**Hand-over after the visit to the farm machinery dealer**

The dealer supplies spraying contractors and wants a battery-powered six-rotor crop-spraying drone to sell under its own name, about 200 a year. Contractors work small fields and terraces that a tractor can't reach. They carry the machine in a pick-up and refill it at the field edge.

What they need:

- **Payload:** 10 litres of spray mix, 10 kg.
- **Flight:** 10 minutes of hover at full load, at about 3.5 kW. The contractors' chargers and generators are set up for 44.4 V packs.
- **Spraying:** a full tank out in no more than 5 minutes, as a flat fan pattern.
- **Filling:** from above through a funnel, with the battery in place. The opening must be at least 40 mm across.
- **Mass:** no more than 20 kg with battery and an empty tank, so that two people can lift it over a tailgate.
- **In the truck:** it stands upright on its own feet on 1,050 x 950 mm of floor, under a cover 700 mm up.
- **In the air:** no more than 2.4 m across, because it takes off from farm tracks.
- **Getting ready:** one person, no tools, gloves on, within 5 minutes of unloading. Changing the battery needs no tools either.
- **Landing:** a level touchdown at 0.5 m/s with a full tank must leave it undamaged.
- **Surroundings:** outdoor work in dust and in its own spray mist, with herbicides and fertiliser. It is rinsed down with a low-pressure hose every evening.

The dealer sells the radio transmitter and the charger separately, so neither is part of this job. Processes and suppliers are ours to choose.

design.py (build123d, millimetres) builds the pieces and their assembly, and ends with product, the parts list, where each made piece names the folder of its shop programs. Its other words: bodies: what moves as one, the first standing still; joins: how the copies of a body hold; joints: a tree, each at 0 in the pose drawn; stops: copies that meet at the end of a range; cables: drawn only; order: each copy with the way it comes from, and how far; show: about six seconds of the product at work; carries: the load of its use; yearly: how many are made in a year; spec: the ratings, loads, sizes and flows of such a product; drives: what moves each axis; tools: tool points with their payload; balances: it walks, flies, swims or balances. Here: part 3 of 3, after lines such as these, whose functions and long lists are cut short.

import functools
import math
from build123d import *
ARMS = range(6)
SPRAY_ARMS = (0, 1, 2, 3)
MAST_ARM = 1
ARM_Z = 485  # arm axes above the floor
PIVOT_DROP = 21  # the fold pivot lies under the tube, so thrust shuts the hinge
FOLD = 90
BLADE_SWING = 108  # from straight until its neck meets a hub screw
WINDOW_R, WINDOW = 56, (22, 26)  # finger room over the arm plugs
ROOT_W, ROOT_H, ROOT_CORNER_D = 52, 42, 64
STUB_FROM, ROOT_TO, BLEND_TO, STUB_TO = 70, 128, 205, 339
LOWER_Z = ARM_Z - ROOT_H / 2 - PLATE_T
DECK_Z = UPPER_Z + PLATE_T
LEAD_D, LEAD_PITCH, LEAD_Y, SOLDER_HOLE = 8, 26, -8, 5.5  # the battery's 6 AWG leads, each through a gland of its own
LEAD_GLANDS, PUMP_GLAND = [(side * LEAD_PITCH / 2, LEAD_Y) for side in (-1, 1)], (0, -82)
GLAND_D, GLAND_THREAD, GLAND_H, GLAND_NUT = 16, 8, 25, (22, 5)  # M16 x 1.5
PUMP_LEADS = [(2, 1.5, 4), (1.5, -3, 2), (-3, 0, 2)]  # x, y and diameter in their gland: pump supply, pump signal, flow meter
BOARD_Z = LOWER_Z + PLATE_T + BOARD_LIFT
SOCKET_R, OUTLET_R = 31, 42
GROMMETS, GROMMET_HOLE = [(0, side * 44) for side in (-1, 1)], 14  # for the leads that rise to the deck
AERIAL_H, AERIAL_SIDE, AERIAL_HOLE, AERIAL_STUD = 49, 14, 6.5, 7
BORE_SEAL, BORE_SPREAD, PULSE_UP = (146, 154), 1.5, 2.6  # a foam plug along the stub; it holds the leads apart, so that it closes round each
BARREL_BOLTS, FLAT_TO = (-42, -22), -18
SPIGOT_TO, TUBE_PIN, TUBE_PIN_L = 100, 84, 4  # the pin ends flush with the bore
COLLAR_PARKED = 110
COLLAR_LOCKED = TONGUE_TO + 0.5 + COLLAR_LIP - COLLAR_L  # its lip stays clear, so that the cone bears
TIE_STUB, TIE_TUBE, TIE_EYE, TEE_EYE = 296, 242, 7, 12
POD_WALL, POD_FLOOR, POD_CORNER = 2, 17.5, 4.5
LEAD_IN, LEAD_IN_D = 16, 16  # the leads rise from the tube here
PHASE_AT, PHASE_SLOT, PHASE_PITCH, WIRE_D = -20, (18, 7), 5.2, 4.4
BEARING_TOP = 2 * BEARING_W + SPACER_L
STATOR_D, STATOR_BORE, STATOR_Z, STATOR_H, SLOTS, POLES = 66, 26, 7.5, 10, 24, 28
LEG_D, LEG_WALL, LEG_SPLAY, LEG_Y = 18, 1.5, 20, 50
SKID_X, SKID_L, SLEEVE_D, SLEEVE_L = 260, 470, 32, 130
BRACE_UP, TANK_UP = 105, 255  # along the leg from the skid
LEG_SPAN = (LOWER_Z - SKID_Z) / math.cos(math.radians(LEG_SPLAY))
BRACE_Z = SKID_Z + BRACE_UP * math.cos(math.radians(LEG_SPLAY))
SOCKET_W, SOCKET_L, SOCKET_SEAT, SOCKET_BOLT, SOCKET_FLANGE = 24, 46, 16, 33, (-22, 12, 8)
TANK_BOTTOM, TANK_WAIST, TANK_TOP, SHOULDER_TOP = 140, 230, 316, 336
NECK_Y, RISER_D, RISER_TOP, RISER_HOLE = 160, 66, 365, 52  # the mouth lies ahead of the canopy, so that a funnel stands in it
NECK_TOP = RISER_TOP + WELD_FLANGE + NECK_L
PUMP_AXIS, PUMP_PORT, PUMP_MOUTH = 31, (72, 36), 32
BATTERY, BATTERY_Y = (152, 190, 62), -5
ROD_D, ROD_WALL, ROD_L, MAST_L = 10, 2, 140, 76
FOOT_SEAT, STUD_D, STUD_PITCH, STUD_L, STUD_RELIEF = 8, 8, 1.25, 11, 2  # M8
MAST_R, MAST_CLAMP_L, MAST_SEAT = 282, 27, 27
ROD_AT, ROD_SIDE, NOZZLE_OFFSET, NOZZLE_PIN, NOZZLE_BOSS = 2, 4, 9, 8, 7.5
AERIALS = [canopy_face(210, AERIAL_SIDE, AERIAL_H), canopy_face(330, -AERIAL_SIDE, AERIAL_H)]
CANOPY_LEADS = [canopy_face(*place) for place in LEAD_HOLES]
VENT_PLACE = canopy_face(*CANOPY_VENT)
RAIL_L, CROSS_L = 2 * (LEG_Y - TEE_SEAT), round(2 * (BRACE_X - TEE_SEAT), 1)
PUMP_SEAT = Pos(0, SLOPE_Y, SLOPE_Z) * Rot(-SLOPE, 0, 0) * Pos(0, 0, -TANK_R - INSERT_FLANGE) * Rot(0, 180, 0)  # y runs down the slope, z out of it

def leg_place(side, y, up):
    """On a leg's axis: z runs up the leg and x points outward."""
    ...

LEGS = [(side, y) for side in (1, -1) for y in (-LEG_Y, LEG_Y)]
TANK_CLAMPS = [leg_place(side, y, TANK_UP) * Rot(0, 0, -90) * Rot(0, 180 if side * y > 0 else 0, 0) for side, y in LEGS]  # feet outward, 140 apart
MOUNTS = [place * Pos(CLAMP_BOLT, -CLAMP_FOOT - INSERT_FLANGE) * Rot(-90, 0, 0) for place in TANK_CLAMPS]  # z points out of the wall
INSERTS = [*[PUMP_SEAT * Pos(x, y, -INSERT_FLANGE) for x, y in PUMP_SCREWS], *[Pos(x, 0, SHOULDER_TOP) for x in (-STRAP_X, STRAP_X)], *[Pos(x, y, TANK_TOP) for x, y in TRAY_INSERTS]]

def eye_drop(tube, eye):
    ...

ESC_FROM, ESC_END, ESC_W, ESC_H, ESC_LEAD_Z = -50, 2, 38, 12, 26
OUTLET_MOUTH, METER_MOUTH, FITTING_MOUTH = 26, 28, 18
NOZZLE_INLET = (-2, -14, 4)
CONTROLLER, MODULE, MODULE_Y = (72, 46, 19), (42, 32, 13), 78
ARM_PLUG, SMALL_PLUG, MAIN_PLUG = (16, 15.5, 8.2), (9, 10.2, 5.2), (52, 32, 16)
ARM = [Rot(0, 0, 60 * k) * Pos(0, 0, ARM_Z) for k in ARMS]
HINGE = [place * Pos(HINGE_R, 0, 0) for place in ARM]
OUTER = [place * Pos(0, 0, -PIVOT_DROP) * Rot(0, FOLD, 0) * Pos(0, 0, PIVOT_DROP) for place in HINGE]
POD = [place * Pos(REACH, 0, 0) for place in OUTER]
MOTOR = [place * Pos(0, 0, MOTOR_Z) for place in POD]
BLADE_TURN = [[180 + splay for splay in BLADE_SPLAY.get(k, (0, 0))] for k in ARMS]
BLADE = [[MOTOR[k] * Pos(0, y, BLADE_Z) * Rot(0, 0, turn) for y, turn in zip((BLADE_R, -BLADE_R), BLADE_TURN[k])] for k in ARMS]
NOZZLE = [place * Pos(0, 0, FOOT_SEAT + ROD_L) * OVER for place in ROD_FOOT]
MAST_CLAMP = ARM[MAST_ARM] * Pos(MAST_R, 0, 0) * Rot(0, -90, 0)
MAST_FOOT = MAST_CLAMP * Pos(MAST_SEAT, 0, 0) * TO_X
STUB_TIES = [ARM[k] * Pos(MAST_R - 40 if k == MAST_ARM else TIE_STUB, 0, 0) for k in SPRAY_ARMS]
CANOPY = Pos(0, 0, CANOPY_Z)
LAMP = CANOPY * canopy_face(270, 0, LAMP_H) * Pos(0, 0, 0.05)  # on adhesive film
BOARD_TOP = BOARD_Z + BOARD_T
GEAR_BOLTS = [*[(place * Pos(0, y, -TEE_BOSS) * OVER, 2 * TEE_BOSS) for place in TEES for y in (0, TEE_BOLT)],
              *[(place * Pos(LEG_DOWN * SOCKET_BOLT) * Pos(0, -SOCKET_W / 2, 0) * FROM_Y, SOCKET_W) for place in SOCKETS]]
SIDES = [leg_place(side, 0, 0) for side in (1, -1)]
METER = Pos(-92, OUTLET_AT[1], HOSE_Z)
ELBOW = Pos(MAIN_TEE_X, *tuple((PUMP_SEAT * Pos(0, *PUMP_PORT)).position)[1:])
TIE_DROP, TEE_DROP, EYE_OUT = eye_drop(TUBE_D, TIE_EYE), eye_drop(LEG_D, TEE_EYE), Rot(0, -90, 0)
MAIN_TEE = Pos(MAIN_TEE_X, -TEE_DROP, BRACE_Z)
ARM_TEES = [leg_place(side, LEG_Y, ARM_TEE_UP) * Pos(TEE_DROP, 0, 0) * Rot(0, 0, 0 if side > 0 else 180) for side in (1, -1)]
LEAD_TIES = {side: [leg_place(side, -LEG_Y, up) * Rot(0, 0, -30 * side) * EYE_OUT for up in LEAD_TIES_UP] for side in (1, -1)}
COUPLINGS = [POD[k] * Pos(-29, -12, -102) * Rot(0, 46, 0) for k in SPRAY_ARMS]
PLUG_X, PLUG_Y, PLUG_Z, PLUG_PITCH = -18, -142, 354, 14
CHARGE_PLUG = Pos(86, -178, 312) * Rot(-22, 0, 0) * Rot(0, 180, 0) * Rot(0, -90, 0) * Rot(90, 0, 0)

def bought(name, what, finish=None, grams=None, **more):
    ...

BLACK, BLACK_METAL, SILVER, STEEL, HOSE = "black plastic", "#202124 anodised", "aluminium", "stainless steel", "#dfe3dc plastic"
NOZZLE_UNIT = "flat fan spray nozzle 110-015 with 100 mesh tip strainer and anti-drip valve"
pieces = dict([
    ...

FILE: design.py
    bought("Hose coupling", "push-in coupling for 6 mm hose", "#243a78 plastic", 4, material="acetal (POM)"),
    bought("Nozzle body", NOZZLE_UNIT, BLACK, 18, material="acetal (POM)"),
    bought("Nozzle screw", "ISO7380 M3x20", STEEL), bought("Nozzle nut", "ISO10511 M3", STEEL), bought("Spray tip", NOZZLE_UNIT, "#14a070 plastic", 5, material="acetal (POM)"),
])


def of(name, k, each=1):
    """The copies of a piece that belong to arm, leg or side k."""
    return [f"{name}-{k * each + n + 1}" for n in range(each)]


def every(name, count, first=1):
    return [f"{name}-{n}" for n in range(first, first + count)]


def at(frame, *point):
    return [round(v, 2) for v in (frame * Pos(*point)).position]


def way(frame, *direction):
    return [round(v, 5) for v in ((frame * Pos(*direction)).position - frame.position).normalized()]


def blades(k):
    return of("Left blade" if k % 2 else "Right blade", k // 2, 2)


def spray_gear(k):
    return [*of("Rod foot", k), *of("Nozzle rod", k), *of("Nozzle body", k), *of("Nozzle screw", k), *of("Nozzle nut", k), *of("Spray tip", k), *of("Hose tie", k + len(SPRAY_ARMS)), *of("Hose coupling", k)] if k in SPRAY_ARMS else []


WORLD = Pos()
ON_ARM = {"Hinge tongue": 1, "Pivot bush": 2, "Outer tube": 1, "Tube pin": 1, "Collar stop": 1, "Pod": 1, "Pod screw": 3, "Locating screw": 1, "End cap": 1, "Speed controller": 1,
          "Pod lid": 1, "Lid screw": 4, "Motor base": 1, "Motor screw": 4, "Lead bush": 1, "Stator": 1, "Bearing outer ring": 2}
ON_ROTOR = {"Motor bell": 1, "Magnet ring": 1, "Motor shaft": 1, "Bearing inner ring": 2, "Bearing spacer": 1, "Shaft washer": 1, "Shaft screw": 1,
            "Hub plate": 1, "Hub screw": 4, "Pivot sleeve": 2, "Blade washer": 4, "Disc spring": 2, "Hub strap": 1, "Blade screw": 2, "Blade nut": 2}
COLLAR_TRAVEL = COLLAR_PARKED - COLLAR_LOCKED
OPEN_BLADE = [[90 - BLADE_TURN[k][0], 270 - BLADE_TURN[k][1]] for k in ARMS]

bodies, joints, stops, drives = {"frame": ["Lower plate-1"], "pump rotor": ["Pump rotor-1"]}, [], [], []
for k in ARMS:
    n, raised = k + 1, {f"fold {k + 1}": FOLD}
    bodies[f"arm {n}"] = [c for name, each in ON_ARM.items() for c in of(name, k, each)] + spray_gear(k)
    bodies[f"collar {n}"] = of("Lock collar", k)
    bodies[f"rotor {n}"] = [c for name, each in ON_ROTOR.items() for c in of(name, k, each)]
    # An arm hangs on its stop; the hand holds it raised only until the collar has taken over
    joints += [
        {"name": f"fold {n}", "type": "hinge", "on": "frame", "moves": f"arm {n}", "at": at(HINGE[k], 0, 0, -PIVOT_DROP), "axis": way(HINGE[k], 0, -1, 0), "range": [0, FOLD], "holds_by": "hand"},
        {"name": f"lock {n}", "type": "turn-slide", "on": f"arm {n}", "moves": f"collar {n}", "at": at(OUTER[k], COLLAR_PARKED, 0, 0), "axis": way(OUTER[k], -1, 0, 0), "range": [0, COLLAR_TRAVEL], "after": raised},
        {"name": f"spin {n}", "type": "hinge", "on": f"arm {n}", "moves": f"rotor {n}", "at": at(MOTOR[k], 0, 0, BEARING_TOP / 2), "axis": way(MOTOR[k], 0, 0, 1), "after": raised}]
    stops += [{"joint": f"fold {n}", "at": angle, "between": [f"Hinge tongue-{n}", f"Hinge barrel-{n}"]} for angle in (0, FOLD)]
    drives.append({"joint": f"spin {n}", "by": [f"Stator-{n}", f"Magnet ring-{n}"], "rated": 1.7, "peak": 2.5, "speed": 27900, "brake": False})
    for j, letter in enumerate("ab"):
        bodies[f"blade {n}{letter}"] = [blades(k)[j], of("Blade bush", k, 2)[j]]
        joints.append({"name": f"swing {n}{letter}", "type": "hinge", "on": f"rotor {n}", "moves": f"blade {n}{letter}", "at": at(BLADE[k][j], 0, 0, 0), "axis": way(MOTOR[k], 0, 0, 1),
                       "range": [OPEN_BLADE[k][j] - BLADE_SWING, OPEN_BLADE[k][j] + BLADE_SWING], "after": {**raised, f"swing {n}{'ba'[j]}": OPEN_BLADE[k][1 - j]},
                       "holds_by": [of("Blade washer", k, 4)[2 * j + 1], blades(k)[j]]})
joints.append({"name": "pump", "type": "hinge", "on": "frame", "moves": "pump rotor", "at": at(PUMP_SEAT, 0, 40, PUMP_AXIS), "axis": way(PUMP_SEAT, 0, 1, 0)})
drives.append({"joint": "pump", "by": ["Pump-1", "Pump rotor-1"], "rated": 0.15, "peak": 0.4, "speed": 18000, "brake": False})

HOSE_ENDS = {"Meter": ("Tank outlet-1", "Flow meter-1"), "Suction": ("Flow meter-1", "Pump-1"), "Elbow": ("Pump-1", "Hose elbow-1")}
joins = [*[[f"Canopy block-{n}", "Canopy-1", "glue"] for n in (1, 2)],
         *[[f"Canopy insert-{n + 1}", f"Canopy block-{n // 2 + 1}", "press"] for n in range(4)],  # knurled and melted in
         ["Canopy vent-1", "Canopy-1", "glue"], ["Plate seal-1", "Lower plate-1", "glue"],
         ["Status lamp-1", "Canopy-1", "glue"], *[[c, "Upper plate-1", "glue"] for c in ("Flight controller-1", "Power module-1", "Receiver-1")],  # double-sided tape
         *[[c, "Power board-1", "solder"] for c in every("Arm socket", 6) + every("Arm fuse", 6) + every("Small socket", 2)],
         ["Mast clamp-1", f"Stub-{MAST_ARM + 1}", "clamp"], ["Mast-1", "Rod foot-5", "glue"], ["Satellite antenna-1", "Mast-1", "glue"],
         *[[c, f"Skid-{n // 2 + 1}", "press"] for n, c in enumerate(every("Skid sleeve", 4))], *[[f"Tank clamp-{n}", f"Leg-{n}", "clamp"] for n in range(1, 5)],
         *[[c, "Tank-1", "press"] for c in every("Mount insert", len(MOUNTS)) + every("Blind insert", len(INSERTS))],  # knurled and melted in
         ["Filler neck-1", "Tank-1", "weld"], ["Outlet neck-1", "Tank-1", "weld"],
         *[[c, "Tank-1", "glue"] for c in every("Battery pad", 2)],  # their own adhesive backing
         ["Battery-1", "Battery strap-1", "clamp"],  # the buckle draws it down on the pads
         *[[f"{hose} hose-1", c, "press"] for hose, ends in HOSE_ENDS.items() for c in ends],  # push-in collets
         *[[f"Tee tie-{n}", c, "tie"] for n, held in enumerate((("Cross bar-1", "Main tee-1"), ("Leg-2", "Arm tee-1"), ("Leg-4", "Arm tee-2")), 1) for c in held],
         *[[f"Lead tie-{n}", f"Leg-{leg}", "tie"] for n, leg in enumerate((1, 1, 3, 3), 1)]]
for k in ARMS:
    n = k + 1
    joins += [*[[f"{seal} seal-{n}", f"Stub-{n}", "glue"] for seal in ("Arm", "Bore")],
              [f"Hinge barrel-{n}", f"Stub-{n}", "glue"], [f"Collar plunger-{n}", f"Hinge barrel-{n}", "press"], *[[c, f"Hinge tongue-{n}", "press"] for c in of("Pivot bush", k, 2)],
              [f"Outer tube-{n}", f"Hinge tongue-{n}", "glue"], [f"Tube pin-{n}", f"Hinge tongue-{n}", "press"], [f"Collar stop-{n}", f"Outer tube-{n}", "press"],
              [f"Pod-{n}", f"Outer tube-{n}", "clamp"], [f"End cap-{n}", f"Outer tube-{n}", "glue"], [f"Speed controller-{n}", f"Pod-{n}", "glue"],
              [f"Stator-{n}", f"Motor base-{n}", "glue"], *[[c, f"Motor base-{n}", "press"] for c in of("Bearing outer ring", k, 2)],
              [f"Magnet ring-{n}", f"Motor bell-{n}", "glue"], [f"Motor shaft-{n}", f"Motor bell-{n}", "press"], [f"Lead bush-{n}", f"Pod lid-{n}", "press"],
              *[[bush, blade, "glue"] for bush, blade in zip(of("Blade bush", k, 2), blades(k))],  # bonded, so that it doesn't strain the eye
              [f"Shaft screw-{n}", f"Motor shaft-{n}", "glue"]]  # thread locker
    if k in SPRAY_ARMS:
        joins += [[f"Nozzle rod-{n}", f"Rod foot-{n}", "glue"], [f"Hose tie-{n}", f"Stub-{n}", "clamp"], [f"Hose tie-{n + len(SPRAY_ARMS)}", f"Outer tube-{n}", "clamp"]]


# ---- Order of assembly

X, Y, Z, NX, NY, NZ = (1, 0, 0), (0, 1, 0), (0, 0, 1), (-1, 0, 0), (0, -1, 0), (0, 0, -1)


def put(what, frame=None, direction=Z, travel=30):
    step = {"put": [what] if isinstance(what, str) else what}
    return {**step, "from": way(frame, *direction), "travel": travel} if frame else step


def group(name, *steps):
    return {"group": name, "steps": list(steps)}


def bolted(*numbers):
    """Bolt and nut of these joints of the landing gear."""
    return [step for n in numbers for step in (put(f"Gear bolt-{n + 1}", GEAR_BOLTS[n][0], Z, 35), put(f"Gear nut-{n + 1}", GEAR_BOLTS[n][0], NZ, 10))]


def gear_side(i):
    frame, (rear, front) = SIDES[i], (2 * i, 2 * i + 1)
    ends = [(leg, NY if LEGS[leg][0] * LEGS[leg][1] < 0 else Y) for leg in (rear, front)]
    sleeves = of("Skid sleeve", i, 2)
    return [
        group(f"skid {i + 1}", put(f"Skid-{i + 1}"), *[put(f"Tee-{leg + 1}", frame, side, SKID_L / 2) for leg, side in ends], *bolted(2 * rear, 2 * front),
              put(sleeves[0], frame, Y, SLEEVE_L + 5), put(sleeves[1], frame, NY, SLEEVE_L + 5)),
        group(f"side {i + 1}", put(f"Brace rail-{i + 1}"), put(f"Tee-{9 + i}", frame, Y, RAIL_L), *[put(f"Tee-{leg + 5}", frame, side, 30) for leg, side in ends],
              put(of("Leg", i, 2), frame, Z, BRACE_UP + 20), put(of("Tank clamp", i, 2), frame, Z, LEG_SPAN - TANK_UP), put(f"@skid {i + 1}", frame, NZ, 30),
              put(of("Leg socket", i, 2), frame, Z, SOCKET_L), *bolted(2 * rear + 1, 2 * front + 1, *range(2 * rear + 8, 2 * front + 10), 16 + 2 * i, 20 + rear, 20 + front))]


def motor_steps(k):
    n, m, outer, inner, washers = k + 1, MOTOR[k], of("Bearing outer ring", k, 2), of("Bearing inner ring", k, 2), of("Blade washer", k, 4)
    return [
        *[group(f"bushed {blade}", put(blade), put(bush, m, Z, 8)) for blade, bush in zip(blades(k), of("Blade bush", k, 2))],
        group(f"propeller {n}", put(f"Hub plate-{n}"), put(of("Blade screw", k, 2), m, NZ, 30), put(of("Pivot sleeve", k, 2), m, Z, 25), put(washers[0::2], m, Z, 25),
              *[put(f"@bushed {blade}", m, Z, 25) for blade in blades(k)], put(washers[1::2], m, Z, 20), put(of("Disc spring", k, 2), m, Z, 20),
              put(f"Hub strap-{n}", m, Z, 20), put(of("Blade nut", k, 2), m, Z, 12)),
        group(f"bell {n}", put(f"Motor bell-{n}"), put(f"Motor shaft-{n}", m, Z, 30), put(f"Magnet ring-{n}", m, NZ, 25)),
        group(f"motor {n}", put(f"Motor base-{n}"), put(f"Stator-{n}", m, Z, 20), put([outer[0], inner[0]], m, NZ, 20), put(f"Bearing spacer-{n}", m, NZ, 15), put([outer[1], inner[1]], m, NZ, 10),
              put(f"@bell {n}", m, Z, 25), put(f"Shaft washer-{n}", m, NZ, 5), put(f"Shaft screw-{n}", m, NZ, 15), put(f"Pod lid-{n}", m, NZ, 10), put(of("Motor screw", k, 4), m, NZ, 12),
              put(f"Lead bush-{n}", m, NZ, 12), put(f"@propeller {n}", m, Z, 10), put(of("Hub screw", k, 4), m, Z, 25))]


def arm_steps(k):
    n, o, bushes, spray = k + 1, OUTER[k], of("Pivot bush", k, 2), k in SPRAY_ARMS
    nozzle = [put(f"Rod foot-{n}", o, NZ, 15), put(f"Nozzle rod-{n}", o, NZ, 25), put([f"Nozzle body-{n}", f"Spray tip-{n}"], o, NZ, 20),
              put(f"Nozzle screw-{n}", NOZZLE[k % len(NOZZLE)], NY, 25), put(f"Nozzle nut-{n}", NOZZLE[k % len(NOZZLE)], Y, 8)]
    return [
        *motor_steps(k),
        group(f"outer arm {n}", put(f"Hinge tongue-{n}"), put(bushes[0], o, Y, 12), put(bushes[1], o, NY, 12), put(f"Outer tube-{n}", o, X, 45), put(f"Tube pin-{n}", o, Y, 10), put(f"End cap-{n}", o, X, 10),
              put(f"Lock collar-{n}", o, X, 320), put(f"Collar stop-{n}", o, X, 270), *[put(f"Hose tie-{n + len(SPRAY_ARMS)}", o, X, 190)] * spray,
              put(f"Pod-{n}", o, X, 110), put(f"Locating screw-{n}", o, NZ, 25), put(of("Pod screw", k, 3), o, NY, 20), put(f"Speed controller-{n}", o, Z, 25),
              put(f"@motor {n}", o, Z, 15), put(of("Lid screw", k, 4), o, NZ, 30), *nozzle * spray),
        put(f"@outer arm {n}", ARM[k], X, 280), put(f"Pivot bolt-{n}", ARM[k], NY, 55), put(f"Pivot nut-{n}", ARM[k], Y, 12), *[put(f"Hose coupling-{n}", ARM[k], NY, 40)] * spray]


def stub_steps(k):
    n, a = k + 1, ARM[k]
    mast = [put("Mast clamp-1", a, X, 75), put("Clamp screw-5", MAST_CLAMP, Y, 15)]
    return [group(f"stub {n}", put(f"Stub-{n}"), put(f"Bore seal-{n}", a, NX, 90), put(f"Arm seal-{n}", a, X, 225), *[put(f"Hose tie-{n}", a, X, 105)] * (k in SPRAY_ARMS), *mast * (k == MAST_ARM), put(of("Bolt sleeve", k, 2), a, NY, 35), put(f"Hinge barrel-{n}", a, X, 45),
                  put(of("Barrel bolt", k, 2), a, NY, 45), put(of("Barrel nut", k, 2), a, Y, 10), put(f"Collar plunger-{n}", a, X, 55)),
            put(f"@stub {n}", WORLD, Z, 60)]


order = [
    *gear_side(0), *gear_side(1), put("@side 1"), put("Cross bar-1", WORLD, NX, 30), put("@side 2", WORLD, NX, 30), *bolted(17, 19),
    group("board", put("Power board-1"), put(every("Arm socket", 6) + every("Arm fuse", 6) + every("Small socket", 2), WORLD, Z, 15)),
    group("floor", put("Lower plate-1"), put("Plate seal-1", WORLD, Z, 10), put([*every("Lead gland", 2), "Pump gland-1"], WORLD, NZ, 12), put(every("Gland nut", 3), WORLD, Z, 10),
          put(every("Root post", 24), WORLD, Z, 10), put(every("Root screw", 24), WORLD, NZ, 15),
          put(every("Board standoff", 4), WORLD, Z, 45), put(every("Board screw", 4), WORLD, NZ, 10), put("@board", WORLD, Z, 40), put(every("Board screw", 4, 5), WORLD, Z, 35)),
    put("@floor", WORLD, Z, 30), put(every("Socket screw", 16), WORLD, Z, 50),
    *[step for k in ARMS for step in stub_steps(k)],
    *[step for k in ARMS for step in arm_steps(k)],
    *[{"put": [f"Arm plug-{k + 1}"], "path": [[6 * v for v in way(ARM[k], *X)], [0, 0, 35]]} for k in ARMS],
    put(every("Small plug", 2), WORLD, Z, 35), put("Upper plate-1", WORLD, Z, 130), put(every("Grommet", 2), WORLD, Z, 10), put(every("Root screw", 24, 25), WORLD, Z, 15),
    put(["Flight controller-1", "Power module-1", "Receiver-1"], WORLD, Z, 20),
    put("Rod foot-5", WORLD, Z, 15), put("Mast-1", WORLD, Z, 25), put("Satellite antenna-1", WORLD, Z, 12),
    group("canopy", put("Canopy-1"), *[step for n, turn in enumerate((270, 90)) for step in (put(f"Canopy block-{n + 1}", WORLD, NZ, 20), put(of("Canopy insert", n, 2), WORLD, NZ, 12))],
          put("Canopy vent-1", CANOPY * VENT_PLACE, NZ, 12), put("Status lamp-1", LAMP, Z, 10), *[put(f"{name}-{n + 1}", CANOPY * place, side, 12) for n, place in enumerate(AERIALS) for name, side in (("Aerial", Z), ("Aerial nut", NZ))]),
    put("@canopy", WORLD, Z, 160), put(every("Canopy screw", 4), WORLD, NZ, 10),
    group("tank", put("Tank-1"), *[put(f"{name}-{n + 1}", place, Z, 18) for name, places in (("Mount insert", MOUNTS), ("Blind insert", INSERTS)) for n, place in enumerate(places)],
          put("Filler neck-1", WORLD, Z, 10), put(["Filler cap-1", "Cap seal-1"], WORLD, Z, 25), put("Outlet neck-1", WORLD, NZ, 10), put(["Tank outlet-1", "Outlet seal-1"], WORLD, NZ, 55),
          put(["Pump-1", "Pump rotor-1"], PUMP_SEAT, Z, 20), put(every("Pump washer", 4), PUMP_SEAT, Z, 35), put(every("Tank screw", 4), PUMP_SEAT, Z, 45), put(every("Battery pad", 2), WORLD, Z, 30),
          put("Battery-1", WORLD, Z, 80), put("Battery strap-1", WORLD, Z, 60), put(every("Tank screw", 2, 5), WORLD, Z, 15),
          put("Meter hose-1", WORLD, NX, 12), put("Flow meter-1", WORLD, NX, 12), put("Suction hose-1", WORLD, NX, 12), put("Elbow hose-1", WORLD, X, 12), put("Hose elbow-1", WORLD, X, 12)),
    put("@tank", WORLD, NY, 650), *[step for n, place in enumerate(TANK_CLAMPS) for step in (put(f"Mount screw-{n + 1}", place, Y, 35), put(f"Clamp screw-{n + 1}", place, Y, 15))],
    put("Main tee-1", WORLD, NZ, 40), put("Arm tee-1", WORLD, X, 160), put("Arm tee-2", WORLD, NX, 160), {"put": every("Tee tie", 3) + every("Lead tie", 4), "in_place": "tied"},
    put(["Battery plug-1", "Charging plug-1"], WORLD, NY, 60)]


# ---- Cables and hoses
# 44.4 V rail: 12S battery with its 200 A fuse -> 250 A anti-spark plug, the only isolator -> 6 AWG pair -> two glands, which take the pull -> power board;
#   80 A in loaded hover, 194 A for seconds. The two joints on the board are 26 apart, and are sealed with silicone after soldering; the board is then lacquered, with sockets and fuse holders masked.
#   J1 to J6 (XT60, 40 A fuse each) -> 12 AWG pair through stub, hinge and tube -> speed controller, 13 A in hover and 32 A at full thrust -> three phase wires -> stator.
#   J7 (XT30, 5 A fuse) -> two-core lead -> pump and its own driver, 1.4 A.  J8 (XT30, 2 A fuse) -> two-core lead -> power module.
# 5 V rail, 3 A: power module -> flight controller -> receiver, satellite antenna, status lamp and flow meter; each lead has supply, return and signal cores.
# Flight controller outputs 1 to 6 -> pulse lead -> each speed controller; output 7 -> pump. Receiver -> two coaxial leads -> aerials.
# Stop: the radio disarms the flight controller, and every controller cuts out when its pulse is lost. The motors have no brakes or encoders.
# Liquid: strainer -> 12 mm hose -> flow meter -> pump -> 8 mm hose -> three tees -> 6 mm hoses -> four nozzles, 2.4 l/min at 3 bar.
# Each arm's three leads run in one braided sleeve, doubled over the fold so that it slides and doesn't bow. It is drawn at its longest, folded; raised, 39 of it
#   slide through the tongue's bell mouth and lie in a slow spiral in the outer tube. The plug is soldered on after it is drawn through; the phase joints are sealed in glued heat-shrink.
# The leads to motor and canopy have enough spare to lift either off, which is not drawn
# The two leads that pass the canopy's wall are sealed into it with silicone
# The hose couplings and the two loose plugs hang on their hoses and leads alone.

RED, DARK = "#d0301e plastic", "black rubber"


def via(frame, point, direction, body="frame"):
    return [body, at(frame, *point), way(frame, *direction)]


def free(*points):
    """Pairs of point and direction on the frame."""
    return [via(WORLD, point, direction) for point, direction in zip(points[0::2], points[1::2])]


def cable(d, finish, *through):
    return {"d": d, "finish": finish, "through": list(through)}


BRAID_D, BRAID_FROM, BRAID_TO = 9.6, 170, -45  # from the stub's throat to the pod


def in_braid(k, y=0.0, z=0.0):
    arm, over_bolts, in_tongue = f"arm {k + 1}", 8 + z, 5 + z
    return [via(ARM[k], (BRAID_FROM, y, 2 + z), X), via(HINGE[k], (BARREL_BOLTS[0] - 6, y, over_bolts), X), via(HINGE[k], (BARREL_BOLTS[1] + 6, y, over_bolts), X),
            via(OUTER[k], (8, y, in_tongue), X, arm), via(OUTER[k], (SPIGOT_TO, y, in_tongue), X, arm), via(POD[k], (BRAID_TO, y, z), X, arm)]


def through_arm(k, y, z=0.0):
    arm, bend, spread = f"arm {k + 1}", ESC_LEAD_Z / 2, 1.6 * y
    return [*[via(ARM[k], (x, y * BORE_SPREAD, 2 + z * BORE_SPREAD), X) for x in BORE_SEAL], *in_braid(k, y, z), via(POD[k], (LEAD_IN - bend, spread, 0), X, arm), via(POD[k], (LEAD_IN, spread, bend), Z, arm), via(POD[k], (ESC_END, spread, ESC_LEAD_Z), NX, arm)]


PORT_Z, HALF_L, HALF_W = DECK_Z + 10, CONTROLLER[0] / 2 + 1, CONTROLLER[1] / 2 + 1
OUTPUTS = [((HALF_L, 0), X), ((24, HALF_W), Y), ((-24, HALF_W), Y), ((-HALF_L, 0), NX), ((-24, -HALF_W), NY), ((24, -HALF_W), NY)]
PLUG_TOP = BOARD_TOP + 2 * SMALL_PLUG[0]
cables = []

for k in ARMS:
    arm, (output, out_way) = f"arm {k + 1}", OUTPUTS[k]
    plug_end = lambda y: via(ARM[k], (SOCKET_R + 2 * ARM_PLUG[0], y, BOARD_TOP + ARM_PLUG[2] / 2 - ARM_Z), X)
    cables += [cable(WIRE_D, colour, plug_end(side * 3.6), *through_arm(k, side * WIRE_D / 2)) for colour, side in ((RED, 1), (DARK, -1))]
    cables.append(cable(2, "white plastic", via(WORLD, (*output, PORT_Z), out_way), via(ARM[k], (WINDOW_R - 3, 0, ROOT_H / 2 + 1), NZ), via(ARM[k], (STUB_FROM, 0, 8), X), *through_arm(k, 0, PULSE_UP)))
    cables.append(cable(BRAID_D, "black fabric", *in_braid(k)))
    cables += [cable(WIRE_D, DARK, via(POD[k], (PHASE_AT, y, POD_FLOOR + ESC_H), Z, arm), via(MOTOR[k], (PHASE_AT, y, STATOR_Z - 2), Z, arm)) for y in (-PHASE_PITCH, 0, PHASE_PITCH)]
GLAND_END, PACK_END = LOWER_Z - GLAND_H, BATTERY_Y - BATTERY[1] / 2
for colour, side, (x, y) in zip((RED, DARK), (-1, 1), LEAD_GLANDS):
    pole, bend, top = PLUG_X + side * PLUG_PITCH / 2, 3 * LEAD_D, PLUG_Z + MAIN_PLUG[0]
    cables += [cable(LEAD_D, colour, *free((pole, PACK_END, PLUG_Z - bend), NY, (pole, PLUG_Y + bend, PLUG_Z - bend), NY, (pole, PLUG_Y, PLUG_Z), Z)),
               cable(LEAD_D, colour, *free((pole, PLUG_Y, top), Z, (pole + 3, PLUG_Y + bend, top + bend), (0.3, 1, 0), (x, PUMP_GLAND[1], top + bend - 6), (0.1, 1, -0.3),
                                           (x, y - bend, GLAND_END - bend), Y, (x, y, GLAND_END), Z, (x, y, BOARD_Z), Z)),
               cable(3.5, colour, *free((30 + side * 4.5, PACK_END, 335), NY, (62 + side * 4.5, -135, 335), (0.6, -0.7, -0.2), at(CHARGE_PLUG, 0, side * 4.5, 6), way(CHARGE_PLUG, *X)))]


def down_the_leg(lead, side, off):
    """Through the gland, under the battery's leads and along a rear leg."""
    x, y = (a + b for a, b in zip(PUMP_GLAND, PUMP_LEADS[lead]))
    return [*free((x, y, LOWER_Z + GLAND_THREAD + 2), NZ, (x, y, 420), NZ, (side * 24, y - 2, 402), (side, 0, 0), (side * 128, off - 76, 388), (side * 0.7, 0.3, -1)),
            *[via(tie, (0, off, -eye_drop(LEG_D, TIE_EYE)), NX) for tie in LEAD_TIES[side][::-1]]]


cables += [
    cable(4, DARK, *free((0, -OUTLET_R, PLUG_TOP), (0, -0.5, 1), (0, -60, 502), NY), *down_the_leg(0, 1, 1.2), *free((178, -82, 184), (-1, -0.8, -0.3), (116, -138, 172), (-0.7, -0.7, -0.2), (70, -178, 160), (-1, -0.3, 0.1)), via(PUMP_SEAT, (-20, 24, PUMP_AXIS - 2), X)),
    cable(2, DARK, *free((12, -HALF_W, PORT_Z), NY, (2.5, GROMMETS[0][1], DECK_Z), NZ, (5, -62, 490), NY), *down_the_leg(1, 1, -2.2), *free((180, -85, 184), (-1, -0.8, -0.3), (118, -141, 172), (-0.7, -0.7, -0.2), (70, -182, 158), (-1, -0.3, 0.1)), via(PUMP_SEAT, (-20, 20, PUMP_AXIS), X)),
    cable(2, DARK, *free((-12, -HALF_W, PORT_Z), NY, (-2.5, GROMMETS[0][1], DECK_Z), NZ, (-5, -62, 490), NY), *down_the_leg(2, -1, 0), *free((-196, -72, 190), (0.5, -0.2, -1), (-112, -56, 124), (1, 0.1, -0.3)), via(METER, (0, 16, 0), NY)),
    cable(3, DARK, *free((0, OUTLET_R, PLUG_TOP), Z, (0, OUTLET_R + 1, DECK_Z), Z, (0, MODULE_Y - MODULE[1] / 2, 517), Y)),
    cable(3.5, RED, *free((12, MODULE_Y - MODULE[1] / 2, PORT_Z), NY, (12, HALF_W, PORT_Z), NY)),
    cable(3.5, DARK, *free((0, MODULE[1] / 2 - MODULE_Y, PORT_Z), Y, (0, -HALF_W, PORT_Z), Y)),
    *[cable(1.5, DARK, via(WORLD, (side * MODULE[0] / 2, -MODULE_Y, PORT_Z - 2), (side, 0, 0)), via(WORLD, (side * 62, -58, 516), (side, 0.5, 0)), via(CANOPY * place, (0, 0, -AERIAL_STUD), Z)) for side, place in zip((-1, 1), AERIALS)],
    cable(2, DARK, via(LAMP, (0, -16, 3.5), NY), via(CANOPY * CANOPY_LEADS[0], (-4, 0, 7), (1, 0, -0.6)), via(CANOPY * CANOPY_LEADS[0], (0, 0, -4), NZ), *free((-10, -108, 495), Z, (-32, -92, 524), (-0.6, 0.8, 0), (-48, -30, 524), Y, (-HALF_L, -12, PORT_Z), X)),
    cable(3, DARK, via(MAST_FOOT * Pos(0, 0, FOOT_SEAT + MAST_L), (0, -14, 0), NZ), via(ARM[MAST_ARM], (MAST_R - 4, -11, 60), NZ), via(ARM[MAST_ARM], (MAST_R - 34, 0, 19), NX), via(ARM[MAST_ARM], (200, 14, 16), (-1, 0.3, 0)),
          via(CANOPY * CANOPY_LEADS[1], (0, 0, 14), NZ), via(CANOPY * CANOPY_LEADS[1], (0, 0, -4), NZ), *free((14, 104, 512), (0, -0.2, 1), (28, 80, 526), (0.4, -1, 0), (50, 28, 524), NY, (HALF_L, 12, PORT_Z), NX)),
    cable(8, HOSE, via(ELBOW, (0, FITTING_MOUTH, 0), Y), via(MAIN_TEE, (0, -FITTING_MOUTH, 0), Y))]
for side, tee, (near, far) in zip((1, -1), ARM_TEES, ((0, 1), (3, 2))):
    cables.append(cable(8, HOSE, via(MAIN_TEE, (side * FITTING_MOUTH, 0, 0), (side, 0, 0)), *free((side * 140, -TEE_DROP, BRACE_Z + 3), (side, 0, 0.2), (side * 200, 12, 200), (0, 0.4, 1)),
                        via(leg_place(side, LEG_Y - 8, TANK_UP + 45), (TEE_DROP + 1, 0, 0), (0, side * 0.2, 1)), via(tee, (0, 0, -FITTING_MOUTH), Z)))
    starts = {near: [via(tee, (0, 0, FITTING_MOUTH), Z), via(ARM[near], (200, side * 14, -46), (1, -side * 0.35, 0.3))],
              far: [via(tee, (0, FITTING_MOUTH, 0), Y), *free((side * 136, 135, 402), (-side * 0.3, 1, 0.8))]}
    for k, start in starts.items():
        arm = f"arm {k + 1}"
        inlet = via(NOZZLE[k], NOZZLE_INLET, NZ, arm)
        start += [via(STUB_TIES[k], (0, 0, -TIE_DROP), X), *[via(ARM[k], (MAST_R, -13, -33), (1, -0.3, -0.15))] * (k == MAST_ARM)]
        cables += [cable(6, HOSE, *start, via(HINGE[k], (-10, -38, -46), (0.6, -0.7, -0.5)), via(OUTER[k], (90, -76, -6), X, arm),  # slack for the raised arm
                         via(OUTER[k], (TIE_TUBE - 62, -30, -22), (1, 0.8, -0.1), arm), via(OUTER[k], (TIE_TUBE, 0, -TIE_DROP), X, arm), via(COUPLINGS[k], (-15, 0, 0), X, arm)),
                   cable(6, HOSE, via(COUPLINGS[k], (15, 0, 0), X, arm), inlet)]


def all_arms(joint, value):
    return {joint.format(k + 1): value(k) if callable(value) else value for k in ARMS}


product = {
    "name": "Six-rotor 10 litre crop spraying drone with folding arms",
    "yearly": 200,
    "pieces": pieces, "bodies": bodies, "joins": joins, "joints": joints, "stops": stops, "drives": drives, "cables": cables, "order": order,
    "balances": True,
    "tools": [{"on": "Tank-1", "at": [0, 0, TANK_WAIST], "payload_kg": 10}],
    "carries": [{"on": ["Tank-1"], "newtons": 100}],
    "show": [
        {"move": all_arms("fold {}", FOLD), "seconds": 1.8},
        {"move": {**all_arms("lock {}.slide", COLLAR_TRAVEL), **all_arms("lock {}.turn", 720)}, "seconds": 1},
        {"move": {**all_arms("swing {}a", lambda k: OPEN_BLADE[k][0]), **all_arms("swing {}b", lambda k: OPEN_BLADE[k][1])}, "seconds": 1},
        {"move": {**all_arms("spin {}", lambda k: 1440 if k % 2 else -1440), "pump": 1440}, "seconds": 3, "steady": True}],
    "spec": {"grams": 16700, "volts": 44.4, "watts": 3500, "run_hours": 0.17,
             "loads": [{"on": "Motor base-1", "newtons": 90, "way": way(MOTOR[0], *Z), "at": at(MOTOR[0], 0, 0, BEARING_TOP)}],  # one rotor's full thrust and a gust
             "flows": [{"of": "water", "bar": 0, "in": [0, NECK_Y, NECK_TOP - 15], "out": at(PUMP_SEAT, PUMP_MOUTH - 2, *PUMP_PORT), "bore": 1},
                       {"of": "water", "bar": 3.5, "in": at(NOZZLE[0], *NOZZLE_INLET[:2], 2), "out": at(NOZZLE[0], NOZZLE_OFFSET, 0, -35), "bore": 1}]},
}
